Makers of vacuum vessels, refrigeration parts and sealed components have to find leaks far too small for a soap or pressure test. They need a mobile helium leak detector: a wheeled instrument that one person rolls to the work. It pumps out the part and shows how much of the helium sprayed outside gets in. It serves a whole shift, indoors, on parts from clean and small to damp and leaky.

The operator walks round the part and must still read the result. Small parts and tools are laid on top. The instrument must check its own reading without outside equipment and report to a test station.

It is a premium product, bought for sensitivity and uptime; price comes second but still counts. We make vacuum instruments. We have machining, welding, clean assembly and electronics benches, and contract suppliers for sheet metal, castings, forgings, mouldings, extrusions, glass, ceramics, rubber and finishing.

| Need | Target or limit |
|---|---|
| Yearly volume | 600 |
| Doorway | 800 mm clear, wheels in any position |
| Length, height | at most 800 mm, 1,300 mm |
| Mass | at most 125 kg |
| Floor | sills of 10 mm; stands on a 10° slope |
| Load on top | 20 kg |
| Test port | KF25 to ISO 2861 (flange 40 mm, taper 15°), facing up, 900 to 1,150 mm above the floor |
| Smallest leak shown | 1e-12 Pa m³/s |
| Gross leaks shown | from 1,500 Pa at the port |
| Full sensitivity | from 40 Pa at the port |
| Ready from cold | 3 minutes |
| Reading | visible from the front and both sides |
| Supply | 220 V ±10%, 50/60 Hz, 10 A socket, IEC 60320 C14 inlet |
| Ambient | 0 to 40 °C |
| Data | serial line and LAN |
| Live, hot or turning parts | reached only with key or tool |

**Design reasoning**

**Where the helium goes in**

The pressures decide the layout. A mass spectrometer needs less than about 0.01 Pa, yet the user wants a reading from 1,500 Pa at the port. If the test gas flows through the spectrometer on its way to the pump, the port has to reach 0.01 Pa first, so a damp or leaky part never gets tested. I turn the flow round. The spectrometer sits on the mouth of a molecular pump, the part joins lower down, and helium diffuses backwards up the pump while heavier air is held back.

Three entries give three ranges. The gross test joins at the pump's outlet, the medium test enters a drag stage, and the fine test enters between the blade rows. Blades alone can't work against 1,500 Pa, so a drag stage stands below them: a drum of 66 mm in a sleeve with six screw channels over 55 mm. I estimate that it holds back about 2,100 Pa cold, which is to be tested.

Five of the seven blade rows lie above the fine port. By my estimate four would compress air about 135 times and helium only 8 times, and the fine test would start at about 12 Pa instead of 40. Flatter blades would hold more air, but would cost most of the helium signal. The fifth row costs less: by the same estimate it allows 12 × ⁴√135 = 41 Pa, for ⁴√8 = 1.7 times less helium signal. The medium valve sits 39 mm below the fine one, which leaves 3 mm between their flanges. Whether the fine test really starts at 40 Pa, and whether the two rows left below still carry the gas away, is to be tested.

For the spectrometer I take a 180° magnetic sector rather than a quadrupole, which needs a radio-frequency supply to look at one gas. At 220 V, helium in 0.16 T bends on √(2 × 6.65e-27 × 220 / 1.6e-19) / 0.16 = 0.027 m. That suits two bought magnets of 40 x 8 mm and a pole gap of 7 mm.

**Carrying 112 kg through a door**

The port must be at least 900 mm up, so the room below it is there anyway. The rotary vane pump, 30 kg and the heaviest unit, goes on the trolley's floor on rubber mounts. The analyser goes in a head above. The cabinet is 320 mm wide and the port's face is 1,036 mm high.

I estimate the centre of mass 610 mm up and 260 mm behind the front face, with 20 kg on top. Castors inside the cabinet's width, 110 mm off the middle, could swivel their contact in to 80 mm. The tipping line from there to a front wheel at 200 mm passes about 145 mm from the centre of mass, and atan(145/610) is 13°. A load at the rear corner takes that down to about 11°, too near 10° for an estimate. I put them on outriggers at 196 mm. The contact is then never nearer than 166 mm. Even with the front wheels counted no wider, it tips at 15.2°, or about 13° with the load at the worktop's edge. The brake pedals reach 128 mm from the swivels, so the widest position is 2 × (196 + 128) = 648 mm.

The front wheels are 200 mm on a fixed axle. To climb a 10 mm sill from a standstill they need a push of √(100² − 90²) / 90 = 0.48 of the weight on them. But the grip is 956 mm up, and the centre of mass only 252 mm behind the sill's edge. A level push there tips the trolley forward at 252 / 946 = 0.27 of its weight, before the wheels climb. I keep the high grip for upright walking, so two aluminium wedge ramps, 100 mm long, 60 mm wide and 10 mm high, are to travel as loose kit in the lower drawer; they aren't in the model yet. On them the push falls to about 10 / 100 = 0.1 of the weight. The centre of mass is then 218 mm behind the wheels' contact, and the trolley tips only at 218 / 956 = 0.23. The castors follow in the same track.

The frame is welded from 25 mm square tube, box beams and laser-cut plate. At 600 a year, covers that are laser cut and folded need no press tools. The front and side covers hang on hooks behind key latches, hood and rear panels are screwed on, and so no cover needs an interlock.

**A rotor at 72,000 rpm**

At this speed the 72 mm blade tips run at 271 m/s. The drum's wall, at a mean radius of 31.75 mm, runs at 239 m/s and carries 2,810 × 239² = 161 MPa, about a third of the 500 MPa or so at which 7075-T6 yields when cool. Web, bore and blade roots, with heat and fatigue, have still to be worked out. The wall grows about 0.07 mm in radius, so the sleeve's gap starts at 0.25 mm.

I mill drum and blades from one billet on a five-axis machine; separate discs would add joints that can shift and spoil the balance. The price is that each of the seven stators must be split to go in between the rows. The halves are ground to thickness, because errors add up along the stack and the rows run 1 mm apart.

Both bearings stand below the blades, on the outlet side, away from the spectrometer. The blades therefore overhang, and I expect two critical speeds below running speed. Rubber rings round the bearings damp the run through them. The rotor sits on a 1:20 cone with 0.015 mm of interference. Warmed by 90 K its 9.5 mm bore grows 0.020 mm, so it drops on without a blow to the bearings.

The motor's 0.012 N m has to turn an inertia that I estimate at 1.5e-4 kg m². Run-up takes 1.5e-4 × 7,540 / 0.012 = 94 s.

**Six valves in one block**

Pipes and bought valves would add joints and trapped volume between part and pump. I drill one aluminium block that carries the port on top and six solenoid valves, and bolts to the molecular pump behind it. Valves, gauges, foreline and spectrometer ports all share one 36 mm square flange with one O-ring size, twelve joints in all.

The roughing valve opens with air on the port side, which presses it shut. Its spring gives 27 N and I expect 40 N of pull from a warm coil. On a 14 mm sealing bead air adds 0.101 × π × 7² = 15.6 N, and 42.6 N would hold it shut. A 10 mm bead adds 8 N, so 35 N stand against 40 N. On these figures it opens, but the spring's tolerance and a coil heated at 40 °C ambient could use up the 5 N; both must be worked out before release. Its seat is only 8 mm wide.

For self-checking, a small reservoir leaks helium through a quartz thimble into the port by way of the sixth valve.

**Port, top and screen**

The analyser stands on rubber mounts, so the port must not touch the worktop. It passes with 3 mm all round, and a rubber collar closes the gap. The worktop is 10 mm aluminium. Between rails 421 mm apart, 200 N spread across its width bends it about 0.17 mm.

A fixed screen would be lost from the side, so this one turns 135° each way on friction washers until a pin meets the end of its slot. Its housing is moulded in ABS, which gives bosses, ribs and the locating lip in one shot. The four KF25 clamps are investment cast, as their lugs and tapered groove would waste much bar.

I buy what others make in quantity: vane pump, wheels, castors, bearings, motor and drive, magnets, gauges, power supply, touch module and fans.

**Order of assembly**

Both frames are welded and coated, and the trolley gets its wheels. Vane pump, hose and electrics go in, then the lower covers, which are hung while the deck is off. Deck, handle and head frame follow. Molecular pump, spectrometer and valve block are joined on a clean bench and lowered in as one unit. Boards, screen, worktop, head panel and hood close the head; the sheet over the upper drawer, rear panel and drawers close the cabinet.

**Check against the brief**

The model that follows still lacks a parking brake for the front wheels, the sill ramps and the LAN socket, which hold up its release.

- Doorway: met, 648 mm over the pedals at their widest.
- Length and height: met, 721 mm with the pedals turned to the rear, and 1,168 mm.
- Mass: met by estimate, 112 kg without oil; to be weighed.
- Slope: tipping met by estimate, about 13° at worst. Holding is missed with the front downhill: I estimate that the braked castors then carry only 250 N, against a pull of 1,295 × sin 10° = 225 N. The front wheels need a parking brake too: they carry the other 1,000 N or so, where a friction of 225 / 1,000 = 0.23 is enough. Its shoes, and the linkage from a pedal at the rear, have still to be worked out. Until then it has to be parked with the castors downhill. Sills: missed until the ramps are added; on them I estimate a push of 0.1 of the weight where 0.23 would tip it. Without them it fails from a standstill, as a push at the grip tips the trolley before it climbs; how it takes a bare sill met at walking pace is to be tested.
- Load on top: met by estimate, 20 kg bends the worktop about 0.17 mm and stresses it to 200 × 421 / 4 / (314 × 10² / 6) = 4 MPa, where 6061-T6 yields at about 240 MPa.
- Port: met, KF25 at 1,036 mm.
- Smallest leak: to be tested, as the fifth row above the fine port costs signal. Nothing yet proves 1e-12 Pa m³/s for this cell.
- Gross leaks from 1,500 Pa: to be tested, with 2,100 Pa estimated.
- Full sensitivity from 40 Pa: to be tested, with 12 × ⁴√135 = 41 Pa estimated. Down to there the medium test runs, with about a sixth of the signal.
- Ready in 3 minutes: to be tested; the run-up takes 94 s of it.
- Reading from front and sides: met, 135° each way.
- Supply: running current met, about 5 A at 198 V through a C14 inlet; starting the vane pump at 198 V, and running on 60 Hz, are to be tested.
- Ambient: to be tested. I estimate 700 W in the pump bay and 130 m³/h of air, a rise of 16 K.
- Data: serial line met, with a socket at the rear. LAN is missed so far: the panel has the opening, but the data board still needs its RJ45 socket.
- Access: met, by key latches or screws on every such cover. With the upper drawer open, the 46 mm between its back wall and the deck would let a hand through, so a fixed steel sheet lies 2 mm above the whole drawer, screwed to the drawer rails; its effect on the cooling air is to be tested.
- Self-check: to be tested, with the built-in leak of 1e-8 Pa m³/s.
- Whole shift, damp parts: not shown; how much water vapour the vane pump can clear with its gas ballast has to be worked out, then tested over a shift.
- Cost at 600 a year: not costed.

Besides parking, sills and the LAN socket, the weak spots are the roughing valve's 5 N of margin, the critical speeds passed at each start, and the fine test's 1 Pa of margin. The first machine has to settle all three.

design.py (build123d, millimetres) builds the pieces and their assembly, and ends with product, the parts list, where each made piece names the folder of its shop programs. Its other words: bodies: what moves as one, the first standing still; joins: how the copies of a body hold; joints: a tree, each at 0 in the pose drawn; stops: copies that meet at the end of a range; rolls: how it runs on the floor; springs: their two ends; order: each copy with the way it comes from, and how far; show: about six seconds of the product at work; along: threaded on before the wire is fixed; carries: the load of its use; yearly: how many are made in a year; spec: the ratings, loads, sizes and flows of such a product; drives: what moves each axis; tools: tool points with their payload; harnesses: wires and cables with their ends, holds and runs, cut to length; fills: oil, gas, sand, potting or vacuum in a vessel, not drawn. Part 1 of 6:

FILE: design.py
"""Mobile helium leak detector: trolley with vane pump, head with valve block, molecular pump and 180 degree spectrometer."""
import math

from build123d import *


# ---- Cabinet and head: x from the middle, y from the front face, z from the floor
HALF, DEPTH, HEAD_DEPTH, CORNER, REAR_CORNER = 160, 585, 470, 30, 20
SKIRT_Z, DECK_Z, HEAD_Z, TOP_Z = 142, 678, 703, 1000
SKIN, SHEET, DECK_T = 1.2, 1.5, 2
INSET, HEAD_INSET = 1.5, 3  # of frame and deck, and of head floor and worktop, behind the covers' outer face; the hood slides over these two with 1.6 a side once coated
FRAME_HALF, FRAME_REAR = HALF - INSET, 582
COVER_END, PANEL_START = 61, 67
WINDOW_W, WINDOW_H, WINDOW_Z = 44, 114, 307
PANE_T, PANE_LAP, TAPE_T = 2, 8, 1
LIGHT_W, LIGHT_H, LIGHT_Z = 5, 160, 821

# ---- Trolley frame
BEAM_W, BEAM_H, BEAM_WALL, END_T = 70, 30, 3, 3
FLOOR_Z, FLOOR_T = 152, 3
FLOOR_TOP = FLOOR_Z + FLOOR_T
OUTRIGGER_X = 232
BEARER_X, VENT_D = 118, 4
CASTOR_PAD = (62, 40, 15)
POST, TUBE_WALL, POST_YS = 25, 2, (92, 569.5)
POST_X, BAY_HALF = FRAME_HALF - POST / 2, FRAME_HALF - POST
RAIL_W, RAIL_T, RAIL_START = 50, 6, 30
RAIL_X, RAIL_Z = FRAME_HALF - RAIL_W / 2, DECK_Z - DECK_T - RAIL_T
KEEPER_W, KEEPER_H, KEEPER_T, KEEPER_LEAD = 28, 12, 3, 1
HOOK_W, HOOK_REACH, HOOK_DROP, HOOK_TAPER, HOOK_X, HOOK_YS = 26, 15, 10, (4, 7), 80, (170, 460)
TOP_HOOK_YS, TOP_HOOK_Z, HOOK_LUG, HOOK_LUG_SLOT, HOOK_LUG_Z = (45, 380), 586, (15.4, 54, 3), 19.5, 582
SEAM_STRIP, SEAM_STRIP_X = (3, 20), 156
STIFFENER_YS, STIFFENER_Z = (105, 330), (185, 605)
LATCH_YS, LATCH_Z, LATCH_D, LATCH_H = (45, 124, 485), 635, 28, 7
LATCH_BORE, LATCH_FLATS, LATCH_GRIP, CAM_T, CAM_W, CAM_REACH, CAM_SQUARE = 22, 20, 18, 3, 18, 33, 8
HOOK_SLOT, HOOK_INSET, COVER_LIFT = (HOOK_W + 1.2, 3.2), SKIN + HOOK_REACH - SHEET + 0.1, RAIL_Z - KEEPER_H - LATCH_Z - LATCH_FLATS / 2
POST_MID = (FLOOR_TOP + RAIL_Z) / 2
REAR_HALF, REAR_SCREWS = 150, [(s * 141, POST_MID + 240 * k) for s in (1, -1) for k in (-1, 0, 1)]
CABLE_HOLE, CABLE_HOLE_D = (-50, 125), 32

# ---- Wheels and castors
WHEEL_D, WHEEL_W, RIM_D, WHEEL_X, AXLE_Y, SPOKES = 200, 40, 162, 200, 52, 8
AXLE_Z, AXLE_D, COLLAR_L = WHEEL_D / 2, 22, 7.5
WHEEL_BEARING = (17, 35, 10)  # 6003
SPACER_BORE, COLLAR_BORE, AXLE_THREAD = 17.25, 10.5, (10, 20)
CASTOR_X, CASTOR_Y, CASTOR_TURN = 196, 545, -27
CASTOR_H, CASTOR_D, CASTOR_W, CASTOR_TRAIL, TREAD_T, FORK_W, FORK_GAP = FLOOR_Z - BEAM_H, 100, 28, 30, 7, 62, 4
STEM_D, STEM_L = 12, 18
PEDAL_PIVOT, PEDAL_REACH, PEDAL_W, PEDAL_SWING = (44, 110), 128, 38, 12

# ---- Handle
HANDLE_D, HANDLE_WALL, HANDLE_BEND = 22, 2, 33  # the grip's corners are bent at 1.5 diameters
HANDLE_X, HANDLE_Y, KNEE_Z, GRIP_Y, HANDLE_RISE = 132, 530, 880, 656, 31
FOOT_D, FOOT_T, FOOT_PITCH = 52, 4, 28
KNEE, GRIP_REACH = KNEE_Z - DECK_Z - FOOT_T, GRIP_Y - HANDLE_Y
HANDLE_LINE = [(s * HANDLE_X, y, z) for s in (1, -1) for y, z in [(0, 0), (0, KNEE), (GRIP_REACH, KNEE + GRIP_REACH * math.tan(math.radians(HANDLE_RISE)))][::s]]

# ---- Drawers
DRAWER_ZS, DRAWER_H, DRAWER_L, DRAWER_T, DRAWER_TRAVEL, FINGER_Z = (500, 592), 76, 300, 1, 220, 14
SLIDE_T, SLIDE_H, SLIDE_HOLES = 12.7, 35, (50, 274)
GUARD_PLAY, GUARD_FOOT, GUARD_SCREW_Z = 2, 19, 25  # play above the upper drawer; foot and screws are measured from the drawer's middle
DRAWER_HALF = BAY_HALF - SLIDE_T

# ---- Head frame
PLINTH_HALF, PLINTH_Y = 130, (30, 420)
HEAD_BOLTS = [(s * (PLINTH_HALF - POST / 2), y) for s in (1, -1) for y in (160, 380)]
PLINTH_SLEEVE = (7, 12)
HEAD_FLOOR, HEAD_REAR, HEAD_FLOOR_REAR = HEAD_Z + FLOOR_T, HEAD_DEPTH - SKIN, HEAD_DEPTH - 2
HEAD_POST, HEAD_POST_X, HEAD_POST_YS = (40, 20), 108, (18, HEAD_REAR - 10)
WORKTOP_T, HEAD_RAIL_W, HEAD_RAIL_T = 10, 40, 5
HEAD_RAIL_Z = TOP_Z - WORKTOP_T - HEAD_RAIL_T
HEAD_RAIL_YS = (HEAD_POST_YS[0] + (HEAD_RAIL_W - HEAD_POST[1]) / 2, HEAD_REAR - HEAD_RAIL_W / 2)
WORKTOP_SCREW_X, HOOD_SCREW_X, HEAD_PANEL_SCREW_X, HEAD_SCREW_ZS = 65, 118, 98, (740, 950)
HEAD_VENT, HEAD_VENTS = (20, 6), [(-143, 60 + 10 * k) for k in range(35)]  # beside the plinth, under the boards
HOOD_REST, HOOD_REST_X, HOOD_REST_YS = (20, 3), 120, (10, 462)
HOOD_FELT = (410, 8, 2)

# ---- Screen
SCREEN_W, SCREEN_H, SCREEN_T, BEZEL_T, SCREEN_LEAN, SCREEN_R = 200, 148, 44, 10, 15, 4
FACIA, VIEW, LCD = (196, 106, 1), (156, 88), (165, 100, 3.5)
WALL, DRAFT, RIB, LIP, LIP_H, LIP_PLAY = 2.5, 1.5, 1.4, 1, 1.5, 0.1
COVE, STEP_R = 0.5, 0.4  # inside radii of walls and of steps
FACE_T = WALL + FACIA[2]
SHELL_BOSSES, DISPLAY_BOARD, DISPLAY_BOSS_H, GLASS_ROOM = (176, 124), (120, 80), 8, 1.2
LCD_Z, SHELL_FLOOR = BEZEL_T - FACE_T - TAPE_T - LCD[2], WALL + BEZEL_T - SCREEN_T
SPINE_W, SPINE_T, SPINE_TOP, SPINE_SCREWS = 100, 3, 18, [(s * 35, 8) for s in (1, -1)]
SWIVEL_Y, SWIVEL_Z, SWIVEL_RANGE = 504, 985, 135
NECK, NECK_H, NECK_SEAT, NECK_SCREW_X = (50, 38), 34, 25, 17
NECK_HOLE, STOP_HOLE, STOP_SLOT, SPINDLE_SEAT, SPINDLE_THREAD = 12, 4.98, (6, 5), 20, (16, 1.5)
SPINDLE_D, SPINDLE_L, SPINDLE_BORE, BRACKET_H, FRICTION_T, WAVE_H, STOP_R, BRACKET_SCREW_X, BAR_T = 18, 50, 10, 24, 1, 3, 20, 16, 6
SPINDLE_SHOULDER, SPINDLE_RELIEF, STOP_PILOT = 0.3 - BRACKET_H - 2 * FRICTION_T, (14, 3), 4.8
BRACKET_Z = SWIVEL_Z - FRICTION_T - BRACKET_H
BRACKET_SCREW_Z = BRACKET_Z + 10

# ---- KF25 (ISO 2861)
KF_D, KF_RECESS, KF_RECESS_H, KF_RIM, KF_TUBE, KF_WEB, KF_TAPER = 40, 26.2, 2.5, 3, 28, 3.9, 15
CENTRING = (24, 26, 29.4)  # bore, lips, web
KF_SLOPE = math.tan(math.radians(KF_TAPER))
KF_BACK = KF_RIM + (KF_D - KF_TUBE) / 2 * KF_SLOPE
CLAMP_D, CLAMP_H, CLAMP_BORE, CLAMP_ROOT = 56, 16, 31.5, 45
CLAMP_HINGE, CLAMP_PIVOT, CLAMP_LUG, CLAMP_SLOT = (-34, 0), (36, -9), 16, 6.4
JAW_SWING, BOLT_SWING, CLAMP_PIN_FIT, CLAMP_PIN_PLAY, BOLT_L = 200, 204, 3.98, 4.1, 50
CLAMP_RELIEF = (14, 0.6)  # the groove's ends are so much wider, so that its middle bears first

# ---- Inlet
INLET_X, INLET_Y, INLET_Z, INLET_TURN = 36, 145, 1036, 8
ROSE_D, ROSE_H, ROSE_BORE, INLET_NECK = 78, 8, 42, 36
INLET_BORE, INLET_FOOT, INLET_SCREWS, INLET_HOLE, INLET_COLLAR = 20, (60, 6), (42, 26), 46, (KF_D, 54, 6)
ROSE_SCREW_R, ROSE_TAP, ROSE_RELIEF = 33, (5.2, 1.6), 5

# ---- Valve block, about the inlet's axis
BLOCK_X, BLOCK_Y, BLOCK_Z = (-50, 58), (-20, 24), (735, 975)
GALLERY_D, FORE_X, PORT_D, SMALL_PORT_D, CHAMBER_D, SEAT_DEPTH, LIFT = 18, 38, 12, 4, 24, 32, 3
LOW_Z, MID_Z, FINE_Z, ROUGH_Z, CAL_Z = 763, 802, 841, 898, 943
PAD_W, PAD_H, PAD_PITCH = 36, 6, 28  # the square flange of valves, gauges and feedthroughs
ROUGH_X, ROUGH_NOTCH, ROUGH_PORT_D, FORE_TOP = -20, PAD_W + 2, 8, ROUGH_Z + 5  # the roughing valve stands in a notch, so that its seat lies beyond the inlet gallery
BLOCK_SCREWS = [(s * 24, z) for s in (1, -1) for z in (785, 870)]
LEAK_X, VENT_X, INLET_GAUGE_X, LEAK_PITCH, SIDE_REACH = -34, 42, 2, 40, {PORT_D: 58, ROUGH_PORT_D: 58, SMALL_PORT_D: 52}  # how deep each size of seat is drilled from the sides
PAD_RING, PORT_RING, LEAK_RING, KF_RING = (26, 2), (16, 2), (10, 2), (28, 5)
SQUEEZED, GROOVE_W = 0.75, 1.35  # a groove's depth and width in cords
LEAK_FLANGE, LEAK_D, LEAK_BORE, LEAK_TOP, LEAK_END, LEAK_SPIGOT, SENSOR_AT = (32, 50), 28, 25, 71, 8, 1.5, (-20, 0, 58)
THIMBLE, FILL_TUBE, FILL_SOCKET, FILL_WELL, FILL_WAY = (6, 0.5, 23), (3, 0.7, 22), (3.1, 5), (8, 5.5), 2
FILL_AT = (0, -LEAK_D / 2, LEAK_TOP - LEAK_END / 2)
PINCH_L, PINCH_RAMP, PINCH_CAP = 2, 4, (7.5, 20, 6)  # the cap's diameter, its length, and how far it grips the tube

# ---- Valves, z outward from the block's face
POPPET_D, POPPET_BACK, DISC_D, DISC_SINK, STEM_THREAD, STEM_RELIEF = 20, -28, 17, 1.5, (5, 8), (3.8, 1.5)
SPRING_D, SPRING_WIRE, SPRING_COILS, SPRING_FREE = 18.4, 1.4, 5, 46
BEAD_D, ROUGH_BEAD_D, SMALL_BEAD_D = 14, 10, 7
BONNET_BORE, BOSS_D, BOSS_Z, WELD_LIP = 14.5, 30, 10, (17, 1.5)
GUIDE_D, GUIDE_BORE, GUIDE_Z = 15, 14, (8, 36)
ARMATURE_D, ARMATURE_Z, ARMATURE_TAP, VENT_SLOT, VENT_HOLE = 13.8, (-2, 31.5), 10, (2, 1), (1.5, 9)
CONE_APEX, CONE_MOUTH, RESIDUAL_GAP = 37, 13.4, 0.15
BUTTON_D, BUTTON_H, BUTTON_SHANK, BUTTON_GRIP, BUTTON_VENT, BUTTON_SEAT = 4.4, 3, (3, 5), 0.03, 2.8, 5
CORE_NECK, CORE_ZS, CORE_THREAD, CORE_RELIEF, COIL_WASHER = 11, (49.7, 53.5, 61), 8, (6.2, 2), (8.4, 16, 1.6)
COIL_D, COIL_BORE, COIL_Z, COIL_RECESS, COIL_LID_T, COIL_PLAY = 32, 29, (16, 50), (20, 2.5), 4, 0.2
WINDING_D, CHEEK_T, COIL_TURNS, COIL_WIRE = (17.4, 28), 1.5, 780, 0.425
COIL_TAB, COIL_PIN_X, COIL_SOCKET, XH_PITCH = (8, 23.5), 14.32, (7, 7.4, 6.1), 2.5
COIL_TOP, COIL_NOTCH = COIL_Z[1] + COIL_LID_T, COIL_TAB[0] + 0.6

# ---- Molecular pump, z from the underside of its base
TURBO_W, TURBO_H, TURBO_BORE, TURBO_PITCH, TURBO_MOUTH, BASE_H = 100, 178, 84, 80, 63, 20
TURBO_Y = INLET_Y + BLOCK_Y[1] + TURBO_W / 2
MOUNT_D, MOUNT_H, CARRIER_T, CARRIER_SCREWS = 20, 15, 6, (80, 40)
MOUNTS = [(s * 62, y) for s in (1, -1) for y in (-29, 111)]
TURBO_Z = HEAD_FLOOR + MOUNT_H + CARRIER_T
ROTOR_D, ROOT_D, HUB_D, SHAFT_D, BLADES, BLADE_ANGLE, BLADE_T, ROW_H, STAGE = 72, 44, 20, 10, 24, 30, 0.8, 3, 8
STATOR_D, STATOR_BORE, STATOR_EYE, SKIRT_GAP, ROW_GAP, SHAFT_COLLAR, GLUE_PLAY = 79, 74, 24, 0.1, 1, 12, 0.02
SHAFT_TOP, HUB_WEB, HUB_WELL, HUB_COVE, SHAFT_TAP = 94, (96, 106), 10, 2, (5, 12)
HUB_BORE, HUB_TAPER, SHRINK, SEAT_RELIEF = 9.5, 1 / 20, 0.015, (8.5, 75, 84)  # a cone: the rotor is free until its last 0.3, drops home at 110 C, and its own screw draws it tight
SLEEVE_Z, DRAG_Z, DRUM_D, DRAG_GAP, DRAG_STARTS, DRAG_LEAD, DRAG_GROOVE = (22, 89), (25, 80), 66, 0.25, 6, 48, (5, 0.8)
SLEEVE_FOOT_D, SLEEVE_SLOT, MID_HOLE_D, MID_HOLE_Z = 78, 16, 4, 58  # the medium port enters each drag channel so far down that the length above holds back its 200 Pa
HELIX_Z = DRAG_Z[0] - DRAG_GROOVE[0] - 1
LOWER_ROWS, UPPER_ROWS = [SLEEVE_Z[1] + STAGE * k for k in range(2)], [123 + STAGE * k for k in range(5)]
STACK_D, STACK_TOP, STACK_SPRING = TURBO_BORE - 0.06, UPPER_ROWS[-1] + STAGE, (76, 83, 2)
TURBO_BEARING, JOURNAL_D, BEARING_ZS, COLUMN_D, COLUMN_H = (10, 19, 5), SHAFT_D + 0.004, (8, 65), 48, 73  # 6800 on k5
DAMPER_RING, DAMPER_GROOVE, DAMPER_SEAT, CAP_BOSS = (19, 2), 22.4, 19.2, 28  # each outer ring floats in an O-ring, which damps the run through the critical speeds
THRUST_RING, THRUST_Z = (16, 1.5), BEARING_ZS[1] + TURBO_BEARING[2] + 1.3
MOTOR_D, MOTOR_Z, MOTOR_H, MAGNET_D, CAP_D, CAP_T, CAP_PITCH = 40, 26, 30, 19, 66, 5, 40
BALANCE_WASHER = (SHAFT_COLLAR + GLUE_PLAY, MAGNET_D, 3)
FIN_H, FIN_GAP, FIN_GAPS, TURBO_R, WIRE_WAY, SOCKET_FLANGE, SOCKET_PITCH = 4, 5, [44.5 + 10 * k for k in range(12)], 4, 8, (36, 18, 4), 26
DRUM_WALL, DRUM_NOSE, DRUM_WEB, DRUM_WEB_T, DRUM_FILLET, DRAG_PHASE, CHANNEL = 2.5, 12.8, COLUMN_H + 3, 4, 2, 10, (TURBO_BORE - 5, PORT_D + 1)
MID_CHANNEL_Z = (MID_HOLE_Z - MID_HOLE_D, MID_Z - TURBO_Z + CHANNEL[1] / 2)
BASE_RING, CAP_RING, MOUTH_RING, POLE_RING, SOCKET_RING = (86, 2.5), (44, 2), (68, 2.5), (74, 2.5), (10, 2)

# ---- Spectrometer, about the middle of the ion path
PATH_R, SECTOR_D, SECTOR_H, SECTOR_OFFSET, SOURCE_Y = 27, 72, 44, 104, -10
POLE_D, POLE_T, POLE_PITCH, POLE_SINK, POLE_GAP, SLIT_SCREWS = 99, 8, 63, 4.3, 7, [(10, -10), (-10, -10)]
POLE_STEP, POLE_VENT, YOKE_RELIEF, ION_BOX, PORT_DEPTHS = 6, 1.5, (PAD_W + 2, 11), (7, 5, 4.5, 3, 2), (25, 25, SECTOR_OFFSET + 25)
SLIT_PLATE, SLITS, ELECTRODE_SLIT = (71, 31.4), [(PATH_R - 0.4, 1), (-PATH_R, 2.5)], (5.5, 3)  # x and width; the stray field bends the beam 0.4 inward before its slit
BAFFLE_X, BAFFLE_L, BAFFLE_FOOT = -15.5, 31.4, 6.5
SMCO_D, SMCO_H, MAGNET_PLAY, YOKE_W, YOKE_T, YOKE_BAR, YOKE_SCREW_X = 40, 8, 0.2, 70, 10, 24, 27  # both north poles face down: 0.16 T on the ion path, less 0.035% a kelvin
YOKE_Z = SECTOR_H / 2 + POLE_T + MAGNET_PLAY + SMCO_H
HEADER_D, PIN_D, PIN_R, PIN_Z, FOIL, SOURCE_PLUG_H = 20, 1.5, 6, (-18, 14), 0.5, 30
PLUG_BRIDGE, PLUG_SCREW_X, PLUG_KEY, PLUG_KEY_Y, PLUG_KEY_FIT = (62, 20, 14), 25, (3, 16, 6), 6.5, 2.98
BEAM_Z = PATH_R - TURBO_W / 2
BUSH_D, BUSH_Z, EARTH_SCREEN, SCREEN_SLIT = 4.5, (1, 7.5), (13, -5, 19), (6.5, 4)
AMP_BOX, AMP_BOARD_Z, AMP_FOOT, AMP_SCREWS, AMP_SCREW_HOLE = (76, 56), 16, (100, 5), [(s * 44, -6) for s in (1, -1)], 4.8  # the screws stand off the middle, so that it fits one way round
AMP_NEST, AMP_HEAD_ROOM, AMP_BORE, AMP_RING, PIN_SOCKET, SOCKET_TAIL = (PAD_W + 0.2, PAD_H + 0.1), (8, 10.5), 18, (20, 2), (2.6, 6.5), (1, 3)
AMP_ROOM, AMP_RELIEF, AMP_GASKET, AMP_GROOVE, GASKET_OFFSET = (62, 42, 9), 2, (2.5, 1.5), (4, 1.2), 3.5
AMP_LID_H, AMP_LID_PITCH, AMP_TONGUE, AMP_NOTCH, AMP_PLUGS, AMP_BREATHER = 15, (68, 48), 52, 9, [(45, 12), (45, -19)], (2.1, (-8, -18))
CAN, CAN_X, COOLER_W, COOLER_T, GAP_PAD_T, DESICCANT, DESICCANT_XS = (40, 28, 8), -8, 15, 3.4, 1, (8, 22, 9), (25, -25)

# ---- Vane pump and foreline
PUMP_FEET, PUMP_MOUNT_D, PUMP_MOUNT_H, PUMP_FOOT_T = [(s * 86, y) for s in (1, -1) for y in (125, 385)], 30, 20, 8
PUMP_Z, PUMP_AXIS, PUMP_PORT_X, PUMP_PORT_Y, PUMP_H, PUMP_FAN_Y = FLOOR_TOP + PUMP_MOUNT_H, 111, 45, 228, 226, 480
PIPE_D, PIPE_WALL, PIPE_BEND, PIPE_ANGLE, PIPE_LEAD, PIPE_END_Z, STUB_L, SOCKET = 25, 1.5, 50, 60, 69, 525, 20, 3
HOSE_Z = (PUMP_Z + PUMP_H + KF_WEB, PIPE_END_Z - KF_WEB)
GLAND_AT, GLAND_L, FILTER_BARB = (-48, 390, 206), 20, (-53, 0, 85)
BELLOWS_END, COLLAR_T = 12, 1.5
BELLOWS = (26, 36, HOSE_Z[1] - HOSE_Z[0] - 2 * BELLOWS_END)  # takes the pump's sway in a knock of 3 g

# ---- Electrics
PCB_T, STANDOFF, BOARD_EDGE = 1.6, 8, 5
PLATE_Y, PLATE_Z, PLATE_SCREW_ZS, DIN_Z, DIN_L, DIN_SCREW_X = 108, (412, 642), (423, 631), 585, 220, 102
PLATE_HALF, PLATE_TAB = BAY_HALF - 2.5, 22
SUPPLY, SUPPLY_Z, SUPPLY_PITCH, EARTH_STUD = (215, 115, 30), 476, (150, 50), (118, 545)
SUPPLY_STRIP = (16, 90)
STRIP_SCREWS = [((SUPPLY[0] - SUPPLY_STRIP[0]) / 2, s * 51) for s in (1, -1)]
BAY_FAN, BAY_FAN_AT, HEAD_FAN, HEAD_FAN_AT, FAN_T, FILTER_T = (120, 105), (0, 300), (92, 82.5), (36, 865), 25, 8
MAINS_AT, MAINS_CUT, MAINS_PITCH, EXHAUST_AT, SCREEN_CABLE_AT = (98, 395), (29, 62), 40, (-98, 425), (-35, 908)
BOARD_PLATE_X, BOARD_PLATE_Y, BOARD_PLATE_SCREW_YS, BOARD_FOOT = -100, (50, 418), (90, 340), 14
VALVE_WINDOW = (52, 88)
CONTROL_BOARD, CONTROL_AT, SOURCE_BOARD, SOURCE_AT = (160, 180), (155, 850), (140, 140), (330, 870)
DATA_BOARD, DATA_AT, LIGHT_BOARD, LIGHT_PITCH, LIGHT_PLUG = (170, 84), (0, 765), (20, 188), 176, -60
DATA_PORTS = {"D-sub 25": (-44, 41, 10.5), "D-sub 9": (10, 19.2, 10.5), "RJ45": (58, 18, 23)}  # x, and the width and height of its opening
PORT_PEGS, DSUB_H, JACK_POST = [(47.04, 0), (25, 0), (11.4, 3.7)], STANDOFF - SKIN, (4.75, 4.8, 6)
DIFFUSER_Y, DIFFUSER_T, LED_ROOM, LIGHT_FOOT = HEAD_INSET + 0.5, 6, (14, 3), [(12, 64), (-12, 64)]
LIGHT_BRACKET_Y = DIFFUSER_Y + DIFFUSER_T + PCB_T + STANDOFF
DRIVE, DRIVE_AT, DRIVE_PITCH, DRIVE_SOCKET_Z = (110, 50, 40), (10, 378), 124, 20
BREAKER_X, CONTACTOR_X, TERMINAL_XS, MODULE_W, MODULE_H, TERMINAL_H = 70, 26, [-40 - 6.2 * k for k in range(4)], 36, 80, 50
PANEL_STUD, LUG_T, EARTH_NUT_H = (98, 335), 0.8, 3.2
HEAD_STUD, ANALYSER_STUD, FRAME_STUD, END_STOP_XS = (-68, 255), (-58, 75), (-118, 64), (91.1, 4.9, -33.8, -64.8)
SIDE_STUD, FRONT_TAB, SIDE_TAB, DECK_TAB, TAB_RISE, TAB_L = (146, 180), (40, 590), (250, 560), (-20, 38), 7, 17
BOARD_SUPPORTS, GUARD_T, FAN_HOLE, FAN_WASHER = [(s * 74, 8) for s in (1, -1)], 1.6, 4.4, (4.3, 9, 0.8)
GROMMET_D, PLATE_GROMMETS, BOARD_GROMMETS = 25, [(108, 622), (-12, 622)], [(97, 734), (157, 734), (195, 734), (300, 734), (247, 964), (358, 964)]
TIE_W, TIE_H = 19, 4.5
BOARD_FEET, BOARD_TOPS = ([(BOARD_PLATE_X + s * BOARD_FOOT, y) for y in BOARD_PLATE_SCREW_YS] for s in (1, -1))
DRIVE_FEET = [(DRIVE_AT[0] + s * DRIVE_PITCH / 2, DRIVE_AT[1]) for s in (1, -1)]
FLOOR_NUTS = {4: LIGHT_FOOT + BOARD_FEET + DRIVE_FEET, 5: [(INLET_X + x, TURBO_Y + y) for x, y in MOUNTS]}

X, Y, Z, NX, NY, NZ = (1, 0, 0), (0, 1, 0), (0, 0, 1), (-1, 0, 0), (0, -1, 0), (0, 0, -1)
ORIGIN, SIDES, CUT = (0, 0, 0), (1, -1), Mode.SUBTRACT
PITCH, FINE = {3: 0.5, 4: 0.7, 5: 0.8, 6: 1, 8: 1.25, 10: 1.5, 12: 1.75}, 1
CLEAR = {3: 3.4, 4: 4.5, 5: 5.5, 6: 6.6, 8: 9, 10: 11, 12: 13.5}
CLINCH = {3: (4.2, 6.3, 1.5), 4: (5.4, 7.9, 2), 5: (6.4, 8.7, 2)}  # hole, body, height
RIVET_NUT, RIVET_HEAD = (4, 6, 9), 8.3  # thread, body, length as set, and its flush countersunk head; without its bulge behind the wall


# ======== Patterns and features

def seat(at=ORIGIN, way=Z, x=None):
    """The place whose z runs along way."""
    return Location(Plane(at, x_dir=x or (Y if abs(Vector(way).X) > 0.9 else X), z_dir=way))


def corners(w, h=None, z=0, at=(0, 0)):
    return [(at[0] + a * w / 2, at[1] + b * (h or w) / 2, z) for a in SIDES for b in SIDES]


def circle(r, count, z=0, start=0):
    return [(r * math.cos(a), r * math.sin(a), z) for a in (math.radians(start + 360 * k / count) for k in range(count))]


def board_holes(size, z=0):
    return corners(size[0] - 2 * BOARD_EDGE, size[1] - 2 * BOARD_EDGE, z)


def outline(points):
    """A face through corners (u, v) or (u, v, radius)."""
    with BuildSketch(mode=Mode.PRIVATE) as sketch:
        flat = [p[:2] for p in points]
        turn = sum(a[0] * b[1] - a[1] * b[0] for a, b in zip(flat, flat[1:] + flat[:1]))
        Polygon(*(flat if turn > 0 else flat[::-1]), align=None)
        for u, v, r in (p for p in points if len(p) > 2 and p[2]):
            fillet(sketch.vertices().sort_by_distance((u, v, 0))[0], r)
    return sketch.sketch


def folded(points, t):
    """The section of a bent sheet that lies to the left of the line; inside radius t, or a corner's third number."""
    line = [Vector(*p[:2]) for p in points]
    ways = [(b - a).normalized() for a, b in zip(line, line[1:])]
    left = [Vector(-w.Y, w.X) for w in ways]
    edges = [Edge.make_line(line[k], line[k] + left[k] * t) for k in (0, -1)]
    for off in (0, t):
        last = line[0] + left[0] * off
        for k in range(1, len(line) - 1):
            r, mitre = (points[k][2:] or (t,))[0], (left[k - 1] + left[k]) / (1 + left[k - 1].dot(left[k]))
            reach = r + t if ways[k - 1].cross(ways[k]).Z > 0 else -r
            a, m, b = (line[k] + mitre * reach + n * (off - reach) for n in (left[k - 1], mitre.normalized(), left[k]))
            edges += [Edge.make_line(last, a), Edge.make_three_point_arc(a, m, b)]
            last = b
        edges.append(Edge.make_line(last, line[-1] + left[-1] * off))
    return Face(Wire.combine(edges)[0])


def prism(face, start, end, along=Z, mode=Mode.ADD):
    """Extrudes a sketch between two places on an axis; its u, v are x, y (along Z), x, z (along Y) or y, z (along X)."""
    plane = {Z: Plane.XY.offset(start), Y: Plane.XZ.offset(-start), X: Plane.YZ.offset(start)}[along]
    extrude(plane * face, amount=end - start, dir=along, mode=mode)


def oblong(u0, u1, v0, v1, r=0):
    with BuildSketch(mode=Mode.PRIVATE) as sketch, Locations(((u0 + u1) / 2, (v0 + v1) / 2)):
        RectangleRounded(abs(u1 - u0), abs(v1 - v0), r) if r else Rectangle(abs(u1 - u0), abs(v1 - v0))
    return sketch.sketch


def centred(w, h, r=0, at=(0, 0)):
    return oblong(at[0] - w / 2, at[0] + w / 2, at[1] - h / 2, at[1] + h / 2, r)


def slots(length, width, places, angle=0):
    with BuildSketch(mode=Mode.PRIVATE) as sketch, Locations(*places):
        SlotOverall(length, width, rotation=angle)
    return sketch.sketch


def hexagon(flats, angle=0):
    with BuildSketch(mode=Mode.PRIVATE) as sketch:
        RegularPolygon(flats / 2, 6, major_radius=False, rotation=angle)
    return sketch.sketch


def block(x0, x1, y0, y1, z0, z1, mode=Mode.ADD):
    prism(oblong(x0, x1, y0, y1), z0, z1, mode=mode)


def rod(d, places, way, length, mode=Mode.ADD):
    with Locations(*[seat(at, way) for at in places]):
        Cylinder(d / 2, length, align=(Align.CENTER, Align.CENTER, Align.MIN), mode=mode)


def disc(d, z0, z1, mode=Mode.ADD):
    rod(d, [(0, 0, z0)], Z, z1 - z0, mode)


def drill(d, places, way, depth):
    rod(d, places, way, depth, CUT)


def tap(d, places, way, depth, pitch=None, spare=3):
    """Blind threads, drilled some pitches deeper."""
    pitch = pitch or PITCH[d]
    drill(d, places, way, depth)
    drill(d - pitch, places, way, depth + spare * pitch)


def turned(points, mode=Mode.ADD, at=ORIGIN):
    """Revolves corners (radius, z) about the upright axis through at."""
    revolve(Pos(at) * (Plane.XZ * outline(points)), Axis(at, Z), mode=mode)


def ring(bore, d, z0, z1, mode=Mode.ADD):
    turned([(bore / 2, z0), (d / 2, z0), (d / 2, z1), (bore / 2, z1)], mode)


def groove(oring, at=ORIGIN, into=Z):
    """A face groove that squeezes its O-ring by a quarter."""
    with BuildSketch(mode=Mode.PRIVATE) as sketch:
        Circle(oring[0] / 2 + groove_width(oring))
        Circle(oring[0] / 2, mode=CUT)
    extrude(seat(at, into) * sketch.sketch, amount=groove_depth(oring), mode=CUT)


def groove_width(oring):
    return round(GROOVE_W * oring[1], 1)


def groove_depth(oring):
    return round(SQUEEZED * oring[1], 1)


def box_section(w, h, wall, start, end, along):
    prism(centred(w, h, 1.5 * wall), start, end, along)
    prism(centred(w - 2 * wall, h - 2 * wall, wall / 2), start, end, along, CUT)


def tray(x0, x1, y0, y1, floor, rim, t):
    """Four flanges folded from one blank toward the rim, with a square relief at each corner."""
    bend, up = 2 * t, 1 if rim > floor else -1
    prism(folded([(x0, rim), (x0, floor), (x1, floor), (x1, rim)][::up], t), y0 + bend, y1 - bend, Y)
    prism(folded([(y0, rim), (y0, floor), (y1, floor), (y1, rim)][::up], t), x0 + bend, x1 - bend, X)
    for corner in ((x, y) for x in (x0, x1) for y in (y0, y1)):
        prism(centred(6 * t, 6 * t, 0.8 * t, corner), floor, rim, mode=CUT)


def bent_tube(points, d, wall, radius):
    with BuildLine(mode=Mode.PRIVATE) as path:
        FilletPolyline(*points, radius=radius)
    with BuildSketch(Plane(points[0], z_dir=Vector(points[1]) - Vector(points[0])), mode=Mode.PRIVATE) as section:
        Circle(d / 2)
        if wall:
            Circle(d / 2 - wall, mode=CUT)
    sweep(section.sketch, path.wire())


def square_flange():
    prism(centred(PAD_W, PAD_W, 4), 0, PAD_H)
    drill(CLEAR[4], corners(PAD_PITCH), Z, PAD_H)
    groove(PAD_RING)


def kf_rim(z=0, way=1):
    """Corners of a KF25 flange from its recess round to its tube; the face lies at z, the tube toward way."""
    return [(d / 2, z + way * h) for d, h in ((KF_RECESS, KF_RECESS_H), (KF_RECESS, 0), (KF_D, 0), (KF_D, KF_RIM), (KF_TUBE, KF_BACK))]


def plan(rear, rear_r=0, inset=INSET):
    """The outline inside the covers."""
    half, r = HALF - inset, CORNER - inset
    return outline([(-half, inset, r), (half, inset, r), (half, rear, rear_r), (-half, rear, rear_r)])


def rivet_holes(places, way):
    """Countersunk holes in a tube's wall."""
    with Locations(*[seat(at, -Vector(way)) for at in places]):
        CounterSinkHole(RIVET_NUT[1] / 2, RIVET_HEAD / 2, TUBE_WALL, 90)


def passages(t):
    """Holes for head bolts, foreline and cables"""
    a, b = Vector(INLET_X + FORE_X, INLET_Y), Vector(PUMP_PORT_X, PUMP_PORT_Y)
    prism(slots((b - a).length + KF_D + 6, KF_D + 6, [(a + b) / 2], math.degrees(math.atan2((b - a).Y, (b - a).X))), 0, t, mode=CUT)
    drill(CABLE_HOLE_D, [CABLE_HOLE], Z, t)
    drill(CLEAR[6], HEAD_BOLTS, Z, t)


def fan_grille(fan, at, t):
    """Slots of 5 within the fan's circle, and its screw holes"""
    r = fan[0] / 2 - 3
    for k in range(-int((r - 6) // 8), int((r - 6) // 8) + 1):
        prism(slots(2 * round(math.sqrt(r * r - (8 * k) ** 2)), 5, [(at[0], at[1] + 8 * k)]), 0, t, Y, CUT)
    drill(CLEAR[4], [(x, 0, z) for x, z, _ in corners(fan[1], at=at)], Y, t)


def blade_row(r0, r1, count, angle, t, z0, z1):
    """Flat blades set at an angle to the plane of their row."""
    run, land = (z1 - z0) / 2 / math.tan(math.radians(angle)), t / 2 / abs(math.sin(math.radians(angle)))
    section = Plane.YZ.offset(r0) * outline([(-run - land, z0), (-run + land, z0), (run + land, z1), (run - land, z1)])
    blade = extrude(section, amount=r1 - r0, dir=X, mode=Mode.PRIVATE)
    with PolarLocations(0, count, 180 / count):
        add(blade)


# ======== Trolley frame

def make_floor():
    with BuildPart() as p:
        prism(plan(FRAME_REAR), 0, FLOOR_T)
        for s in SIDES:
            prism(centred(*HOOK_SLOT, at=(s * HOOK_X, HOOK_INSET)), 0, FLOOR_T, mode=CUT)
            for y in HOOK_YS:
                prism(centred(*HOOK_SLOT[::-1], at=(s * (HALF - HOOK_INSET), y)), 0, FLOOR_T, mode=CUT)
        drill(CLEAR[8], PUMP_FEET, Z, FLOOR_T)
        prism(slots(110, 8, [(0, 156 + 18 * k) for k in range(12)]), 0, FLOOR_T, mode=CUT)  # air outlet
    return p.part


def make_axle_beam():
    with BuildPart() as p:
        box_section(BEAM_H, BEAM_W, BEAM_WALL, END_T - FRAME_HALF, FRAME_HALF - END_T, X)
        drill(VENT_D, [(0, 0, -BEAM_W / 2)], Z, BEAM_WALL)  # lets the air out in welding and stoving
    return p.part


def make_axle_plate():
    with BuildPart() as p:
        prism(centred(BEAM_H, BEAM_W, 1.5 * BEAM_WALL), -END_T / 2, END_T / 2, X)
        drill(AXLE_D + 0.2, [(-END_T / 2, 0, AXLE_Z - FLOOR_Z + BEAM_W / 2)], X, END_T)
    return p.part


def make_axle():
    shoulder, end, r = WHEEL_X - WHEEL_W / 2, WHEEL_X + WHEEL_W / 2 - 0.5, WHEEL_BEARING[0] / 2
    half = [(AXLE_D / 2, shoulder), (r, shoulder), (r, end - 1), (r - 0.5, end), (0, end)]
    with BuildPart() as p:
        turned(half + [(u, -z) for u, z in half[::-1]])
        for s in SIDES:
            tap(AXLE_THREAD[0], [(0, 0, s * end)], (0, 0, -s), AXLE_THREAD[1])
    return p.part


def make_rear_beam():
    with BuildPart() as p:
        box_section(BEAM_W, BEAM_H, BEAM_WALL, END_T - OUTRIGGER_X, OUTRIGGER_X - END_T, X)
        drill(CLEAR[STEM_D], [(s * CASTOR_X, 0, -BEAM_H / 2) for s in SIDES], Z, BEAM_WALL)
    return p.part


def make_floor_bearer():
    with BuildPart() as p:
        box_section(POST, POST, TUBE_WALL, AXLE_Y + BEAM_H / 2, CASTOR_Y - BEAM_W / 2, Y)
        drill(VENT_D, [(0, DEPTH / 2, -POST / 2)], Z, TUBE_WALL)
    return p.part


def make_post_stub():  # takes a front post's load into the bearer
    with BuildPart() as p:
        box_section(POST, POST, TUBE_WALL, -POST / 2, POST / 2, X)
    return p.part


def make_beam_cap():
    with BuildPart() as p:
        prism(centred(BEAM_W, BEAM_H, 1.5 * BEAM_WALL), -END_T / 2, END_T / 2, X)
    return p.part


def make_castor_pad():
    with BuildPart() as p:
        prism(centred(*CASTOR_PAD[:2]), 0, CASTOR_PAD[2])
        disc(STEM_D, 0, CASTOR_PAD[2], CUT)
    return p.part


def make_front_post():
    with BuildPart() as p:
        box_section(POST, POST, TUBE_WALL, 0, RAIL_Z - FLOOR_TOP, Z)
        rivet_holes([(0, -POST / 2, z - FLOOR_TOP) for z in PLATE_SCREW_ZS], Y)
    return p.part


def make_rear_post():
    with BuildPart() as p:
        box_section(POST, POST, TUBE_WALL, FLOOR_TOP - POST_MID, RAIL_Z - POST_MID, Z)
        rivet_holes([(x - POST_X, POST / 2, z - POST_MID) for x, z in REAR_SCREWS if x > 0], NY)
    return p.part


def make_cross_tube():
    with BuildPart() as p:
        box_section(POST, POST, TUBE_WALL, -BAY_HALF, BAY_HALF, X)
        drill(VENT_D, [(0, 0, -POST / 2)], Z, TUBE_WALL)
    return p.part


def make_top_rail():
    with BuildPart() as p:
        block(-RAIL_W / 2, RAIL_W / 2, RAIL_START, FRAME_REAR, -RAIL_T / 2, RAIL_T / 2)
        drill(6, [(x - RAIL_X, y, -RAIL_T / 2) for x, y in HEAD_BOLTS if x > 0], Z, RAIL_T)
        drill(5, corners(FOOT_PITCH, z=-RAIL_T / 2, at=(HANDLE_X - RAIL_X, HANDLE_Y)), Z, RAIL_T)
        drill(4, [(abs(x) - RAIL_X, y, -RAIL_T / 2) for x, y in (FRAME_STUD, SIDE_STUD)], Z, RAIL_T)
    return p.part


def make_keeper(chamfered=True):
    with BuildPart() as p:
        prism(oblong(-KEEPER_W / 2, KEEPER_W / 2, -KEEPER_H, 0), -KEEPER_T / 2, KEEPER_T / 2, X)
        if chamfered:
            chamfer(p.edges().group_by(Axis.Z)[0], KEEPER_LEAD)  # leads the cam in
    return p.part


def make_hook_lug():  # takes a cover's upper hook, so that the cover stands until it is lifted
    width, length, t = HOOK_LUG
    with BuildPart() as p:
        block(-width / 2, width / 2, -HOOK_LUG_SLOT, length - HOOK_LUG_SLOT, 0, t)
        prism(centred(*HOOK_SLOT[::-1]), 0, t, mode=CUT)
    return p.part


def make_seam_strip():  # closes the seam between the covers beside the mains terminals
    with BuildPart() as p:
        prism(centred(*SEAM_STRIP), 0, RAIL_Z - FLOOR_TOP)
    return p.part


def make_drawer_rail():
    with BuildPart() as p:
        block(-2, 2, POST_YS[0] + POST / 2, POST_YS[1] - POST / 2, -15, 15)
        for y in SLIDE_HOLES:  # ears for the drawer guard
            block(-2, 2, FRAME_REAR - y - 10, FRAME_REAR - y + 10, 0, GUARD_SCREW_Z + 7)
        drill(CLEAR[4], [(-2, FRAME_REAR - y, 0) for y in SLIDE_HOLES], X, 4)
        drill(4, [(-2, FRAME_REAR - y, GUARD_SCREW_Z) for y in SLIDE_HOLES], X, 4)
    return p.part


def make_deck():
    with BuildPart() as p:
        prism(plan(DEPTH - INSET, 1), 0, DECK_T)
        passages(DECK_T)
        drill(CLEAR[5], [c for s in SIDES for c in corners(FOOT_PITCH, at=(s * HANDLE_X, HANDLE_Y))], Z, DECK_T)
    return p.part


def make_handle():
    with BuildPart() as p:
        bent_tube(HANDLE_LINE, HANDLE_D, HANDLE_WALL, HANDLE_BEND)
    return p.part


def make_handle_foot():
    with BuildPart() as p:
        ring(8, FOOT_D, 0, FOOT_T)
        drill(CLEAR[5], corners(FOOT_PITCH), Z, FOOT_T)
    return p.part


# ======== Wheels and castors

def make_wheel_centre():
    w, r, (_, seat_d, seat_w) = WHEEL_W / 2, RIM_D / 2, WHEEL_BEARING
    tight = seat_d / 2 - 0.04
    half = [(15, w - seat_w), (tight, w - seat_w), (tight, w), (22, w, 1), (24, w - 9, 2), (r - 9, w - 9, 2), (r - 8, w - 3), (r - 5, w - 3), (r - 4.5, w, 1), (r, w)]
    with BuildPart() as p:
        turned(half + [(c[0], -c[1], *c[2:]) for c in half[::-1]])
        rib = [(7, w - 10), (2.5, w - 2.5, 2), (-2.5, w - 2.5, 2), (-7, w - 10)]
        spoke = extrude(Plane.YZ.offset(20) * outline(rib + [(c[0], -c[1], *c[2:]) for c in rib[::-1]]), amount=r - 24, dir=X, mode=Mode.PRIVATE)
        with PolarLocations(0, SPOKES, 5):
            add(spoke)
    return p.part


def make_tyre():
    w, r = WHEEL_W / 2, WHEEL_D / 2
    with BuildPart() as p:
        turned([(RIM_D / 2, -w), (r - 2, 1 - w, 7), (r + 0.3, 0, 41), (r - 2, w - 1, 7), (RIM_D / 2, w)])
    return p.part


def make_hub_cap():
    with BuildPart() as p:
        turned([(10.2, 0), (21, 0), (19.5, 1.5), (10.2, 1.5)])
    return p.part


def make_wheel_spacer():
    half = WHEEL_W / 2 - WHEEL_BEARING[2]
    with BuildPart() as p:
        ring(SPACER_BORE, AXLE_D, -half, half)
    return p.part


def make_axle_collar():
    with BuildPart() as p:
        turned([(COLLAR_BORE / 2, 0), (10, 0), (10, 1.5), (8, 2.5), (8, COLLAR_L), (COLLAR_BORE / 2, COLLAR_L)])
    return p.part


def make_castor_stem():
    race = -FORK_GAP - 8.1
    with BuildPart() as p:
        turned([(0, STEM_L), (STEM_D / 2 - 1, STEM_L), (STEM_D / 2, STEM_L - 1), (STEM_D / 2, race), (10, race), (10, race - 3), (0, race - 3)])
        prism(hexagon(36), -FORK_GAP, 0)
    return p.part


def make_castor_fork():
    top, axle, w, nose = CASTOR_H - FORK_GAP, CASTOR_D / 2, FORK_W / 2, -42
    with BuildPart() as p:
        prism(outline([(nose, top), (52, top, 6), (54, 92, 10), (CASTOR_TRAIL + 14, 68, 20), (CASTOR_TRAIL + 13, axle - 11, 10), (CASTOR_TRAIL - 14, axle - 11, 14), (nose, 92, 10)]), -w, w, X)
        prism(outline([(-w, nose, 24), (w, nose, 24), (w, 60), (-w, 60)]), 0, top, mode=Mode.INTERSECT)
        prism(outline([(-w - 1, top), (-w - 1, 98), (-18, 30), (18, 30), (w + 1, 98), (w + 1, top)]), -50, 60, Y, Mode.INTERSECT)
        drill(CASTOR_D + 6, [(-CASTOR_W / 2 - 1, CASTOR_TRAIL, axle)], X, CASTOR_W + 2)
        block(-10.2, 10.2, PEDAL_PIVOT[0] - 8, 60, 90, top, CUT)
        disc(STEM_D + 0.1, 90, top, CUT)
        disc(22, 80, top - 8, CUT)
        rod(6, [(-12, *PEDAL_PIVOT)], X, 24)
        for s in SIDES:
            drill(8, [(0, CASTOR_TRAIL, axle)], (s, 0, 0), w)
            drill(17.5, [(s * (CASTOR_W / 2 + 5), CASTOR_TRAIL, axle)], (s, 0, 0), w)
    return p.part


def make_castor_axle():
    w = CASTOR_W / 2 + 5
    half = [(4, w), (8.5, w), (8.5, w + 5, 2), (0, w + 5)]
    with BuildPart() as p:
        turned(half + [(c[0], -c[1], *c[2:]) for c in half[::-1]])
    return p.part


def make_castor_wheel():
    w, r = CASTOR_W / 2, CASTOR_D / 2 - TREAD_T
    half = [(4.05, w + 0.8), (11, w + 0.8), (13, w - 3), (r - 5, w - 3), (r - 3, w - 1), (r, w - 1)]
    with BuildPart() as p:
        turned(half + [(u, -z) for u, z in half[::-1]])
        with PolarLocations(r / 2 + 4, 12):
            Box(r - 13, 2, CASTOR_W - 3.5)
    return p.part


def make_castor_tread():
    w, r = CASTOR_W / 2 - 1, CASTOR_D / 2
    with BuildPart() as p:
        turned([(r - TREAD_T, -w), (r, 2 - w, 8), (r, w - 2, 8), (r - TREAD_T, w)])
    return p.part


def make_castor_pedal():
    reach = PEDAL_REACH - PEDAL_PIVOT[0]
    axle = Vector(0, CASTOR_TRAIL - PEDAL_PIVOT[0], CASTOR_D / 2 - PEDAL_PIVOT[1]).rotate(Axis.X, PEDAL_SWING)
    with BuildPart() as p:
        prism(outline([(14, -8), (40, -8, 20), (reach, -2, 2), (reach - 2, 5, 3), (40, 0, 20), (14, 4)]), -PEDAL_W / 2, PEDAL_W / 2, X)
        prism(oblong(-PEDAL_W / 2, PEDAL_W / 2, 0, reach - 0.5, 7), -20, 20, mode=Mode.INTERSECT)
        prism(outline([(-5.5, -5.5, 5), (12, -5.5), (16, -18), (30, -18), (32, -4), (14, 5.5), (-5.5, 5.5, 5)]), -10, 10, X)
        drill(CASTOR_D, [(-10, axle.Y, axle.Z)], X, 20)  # brake shoe
        drill(6.1, [(-10, 0, 0)], X, 20)
    return p.part


# ======== Lower covers, latches and drawers

def latch_holes(ys, x0, x1):
    with BuildSketch(mode=Mode.PRIVATE) as sketch, Locations(*[(y, LATCH_Z - SKIRT_Z) for y in ys]):
        Circle(LATCH_BORE / 2 + 0.25)
        Rectangle(LATCH_FLATS + 0.3, LATCH_FLATS + 0.3, mode=Mode.INTERSECT)
    prism(sketch.sketch, x0, x1, X, CUT)


def make_front_cover():
    r = CORNER - SKIN
    with BuildPart() as p:
        prism(folded([(-HALF, COVER_END), (-HALF, 0, r), (HALF, 0, r), (HALF, COVER_END)], SKIN), 0, DECK_Z - SKIRT_Z)
        prism(slots(WINDOW_H, WINDOW_W, [(0, WINDOW_Z - SKIRT_Z)], 90), 0, SKIN, Y, CUT)
        latch_holes(LATCH_YS[:1], -HALF, HALF)
    return p.part

def make_oil_window():  # smoked; the pump's sight glass is read through it
    with BuildPart() as p:
        prism(slots(WINDOW_H + 2 * PANE_LAP, WINDOW_W + 2 * PANE_LAP, [(0, 0)], 90), 0, PANE_T, Y)
    return p.part


def make_right_panel():
    high, notch_y, notch_z = DECK_Z - SKIRT_Z, CASTOR_Y - BEAM_W / 2 - 2, FLOOR_Z + 1 - SKIRT_Z
    with BuildPart() as p:
        prism(folded([(HALF, PANEL_START), (HALF, DEPTH), (REAR_HALF + 1, DEPTH)], SKIN), 0, high)
        prism(outline([(notch_y - notch_z, 0), (notch_y, notch_z), (DEPTH, notch_z), (DEPTH, 0)]), HALF - 12, HALF, X, CUT)
        latch_holes(LATCH_YS[1:], HALF - SKIN, HALF)
    return p.part


def make_left_panel():
    right = make_right_panel()
    with BuildPart() as p:
        mirror(right, about=Plane.YZ)
    return p.part


def make_panel_stiffener():
    half = (STIFFENER_Z[1] - STIFFENER_Z[0]) / 2
    with BuildPart() as p:
        prism(folded([(0, 20), (0, 0), (14, 0)], SKIN), -half, half)
    return p.part


def make_cover_hook():
    w, (aside, rise) = HOOK_W / 2, HOOK_TAPER
    with BuildPart() as p:
        prism(folded([(0, 24), (0, 0), (HOOK_REACH - SHEET, 0), (HOOK_REACH - SHEET, -HOOK_DROP)], SHEET), -w, w, Y)
        for s in SIDES:  # the tab finds its slot blind
            prism(outline([(s * (w - aside), -HOOK_DROP), (s * w, -HOOK_DROP), (s * w, rise - HOOK_DROP)]), 0, HOOK_REACH, X, CUT)
    return p.part


def make_earth_tab():  # DIN 46244, 6.3 x 0.8
    with BuildPart() as p:
        prism(folded([(-10, 0), (0, 0), (TAB_RISE, TAB_RISE), (TAB_L, TAB_RISE)], LUG_T), -3.15, 3.15, Y)
    return p.part


def make_latch_housing():
    r = LATCH_D / 2
    with BuildPart() as p:
        disc(LATCH_BORE, 0.3 - LATCH_GRIP, 0)
        prism(centred(LATCH_FLATS, LATCH_FLATS), -LATCH_GRIP, 0, mode=Mode.INTERSECT)
        turned([(0, 0), (r, 0), (r - 0.5, LATCH_H, 2), (0, LATCH_H)])
        disc(12.1, -LATCH_GRIP, 0, CUT)
        disc(17.2, 0, LATCH_H, CUT)
        prism(outline([(-1.5, -1.5), (8, -1.5), (8, 8, 6.4), (-1.5, 8)]), -3, 0, mode=CUT)  # quarter-turn stop
    return p.part


def make_latch_insert():
    with BuildPart() as p:
        turned([(0, -LATCH_GRIP), (6, -LATCH_GRIP), (6, 0), (8.5, 0), (8.5, LATCH_H, 0.6), (2.5, LATCH_H), (2.5, 2), (0, 2)])
        prism(centred(CAM_SQUARE, CAM_SQUARE, 1), 0.2 - LATCH_GRIP - CAM_T, -LATCH_GRIP)
        block(-1.5, 1.5, 0, 7.5, -2.8, 0)
        block(-0.8, 0.8, -4.5, 4.5, 3, LATCH_H, CUT)
        disc(6, -LATCH_GRIP - CAM_T, -7, CUT)
    return p.part


def make_latch_cam():
    with BuildPart() as p:
        prism(slots(CAM_REACH + CAM_W / 2, CAM_W, [(0, (CAM_REACH - CAM_W / 2) / 2)], 90), -CAM_T, 0)
        prism(centred(CAM_SQUARE + 0.1, CAM_SQUARE + 0.1), -CAM_T, 0, mode=CUT)
    return p.part


def make_rear_panel():
    with BuildPart() as p:
        prism(oblong(-REAR_HALF, REAR_HALF, FLOOR_Z + 1, DECK_Z - DECK_T - 0.5, 2), 0, SHEET, Y)
        for z in DRAWER_ZS:
            prism(centred(2 * BAY_HALF - 4, DRAWER_H + 4, 2, (0, z)), 0, SHEET, Y, CUT)
        fan_grille(BAY_FAN, BAY_FAN_AT, SHEET)
        prism(centred(*MAINS_CUT, 2, MAINS_AT), 0, SHEET, Y, CUT)
        drill(CLINCH[3][0], [(MAINS_AT[0] + s * MAINS_PITCH / 2, 0, MAINS_AT[1]) for s in SIDES], Y, SHEET)
        drill(4, [(PANEL_STUD[0], 0, PANEL_STUD[1])], Y, SHEET)
        drill(16.5, [(EXHAUST_AT[0], 0, EXHAUST_AT[1])], Y, SHEET)
        drill(CLEAR[4], [(x, 0, z) for x, z in REAR_SCREWS], Y, SHEET)
    return p.part


def finger_slot(y0, y1):
    prism(slots(90, 22, [(0, FINGER_Z)]), y0, y1, Y, CUT)


def make_drawer():
    h, w = DRAWER_H / 2, DRAWER_HALF
    with BuildPart() as p:
        tray(-w, w, -DRAWER_L, SHEET, -h, h, DRAWER_T)
        drill(CLEAR[4], [(-w, -y, 0) for y in SLIDE_HOLES], X, 2 * w)
        finger_slot(0, SHEET)
    return p.part


def make_drawer_front():
    with BuildPart() as p:
        prism(centred(2 * BAY_HALF + 8, DRAWER_H + 12, 3), 0, SKIN, Y)
        finger_slot(0, SKIN)
    return p.part


def make_drawer_guard():  # keeps hands out of the bay while the upper drawer is open
    top = DRAWER_H / 2 + GUARD_PLAY + SHEET
    with BuildPart() as p:
        prism(folded([(BAY_HALF, GUARD_FOOT), (BAY_HALF, top), (-BAY_HALF, top), (-BAY_HALF, GUARD_FOOT)], SHEET), -DRAWER_L, -1, Y)
        drill(CLEAR[4], [(-BAY_HALF, -y, GUARD_SCREW_Z) for y in SLIDE_HOLES], X, 2 * BAY_HALF)
    return p.part


def make_slide_channel():
    h = SLIDE_H / 2
    half = [(0, h), (10, h), (10, h - 5), (8.6, h - 5), (8.6, h - 1.5), (4, h - 1.5)]
    with BuildPart() as p:
        prism(outline(half + [(u, -v) for u, v in half[::-1]]), -DRAWER_L, 0, Y)
        block(4, 6, -30, -20, 6, 10)
        drill(4, [(0, -y, 0) for y in SLIDE_HOLES], X, 4)
    return p.part
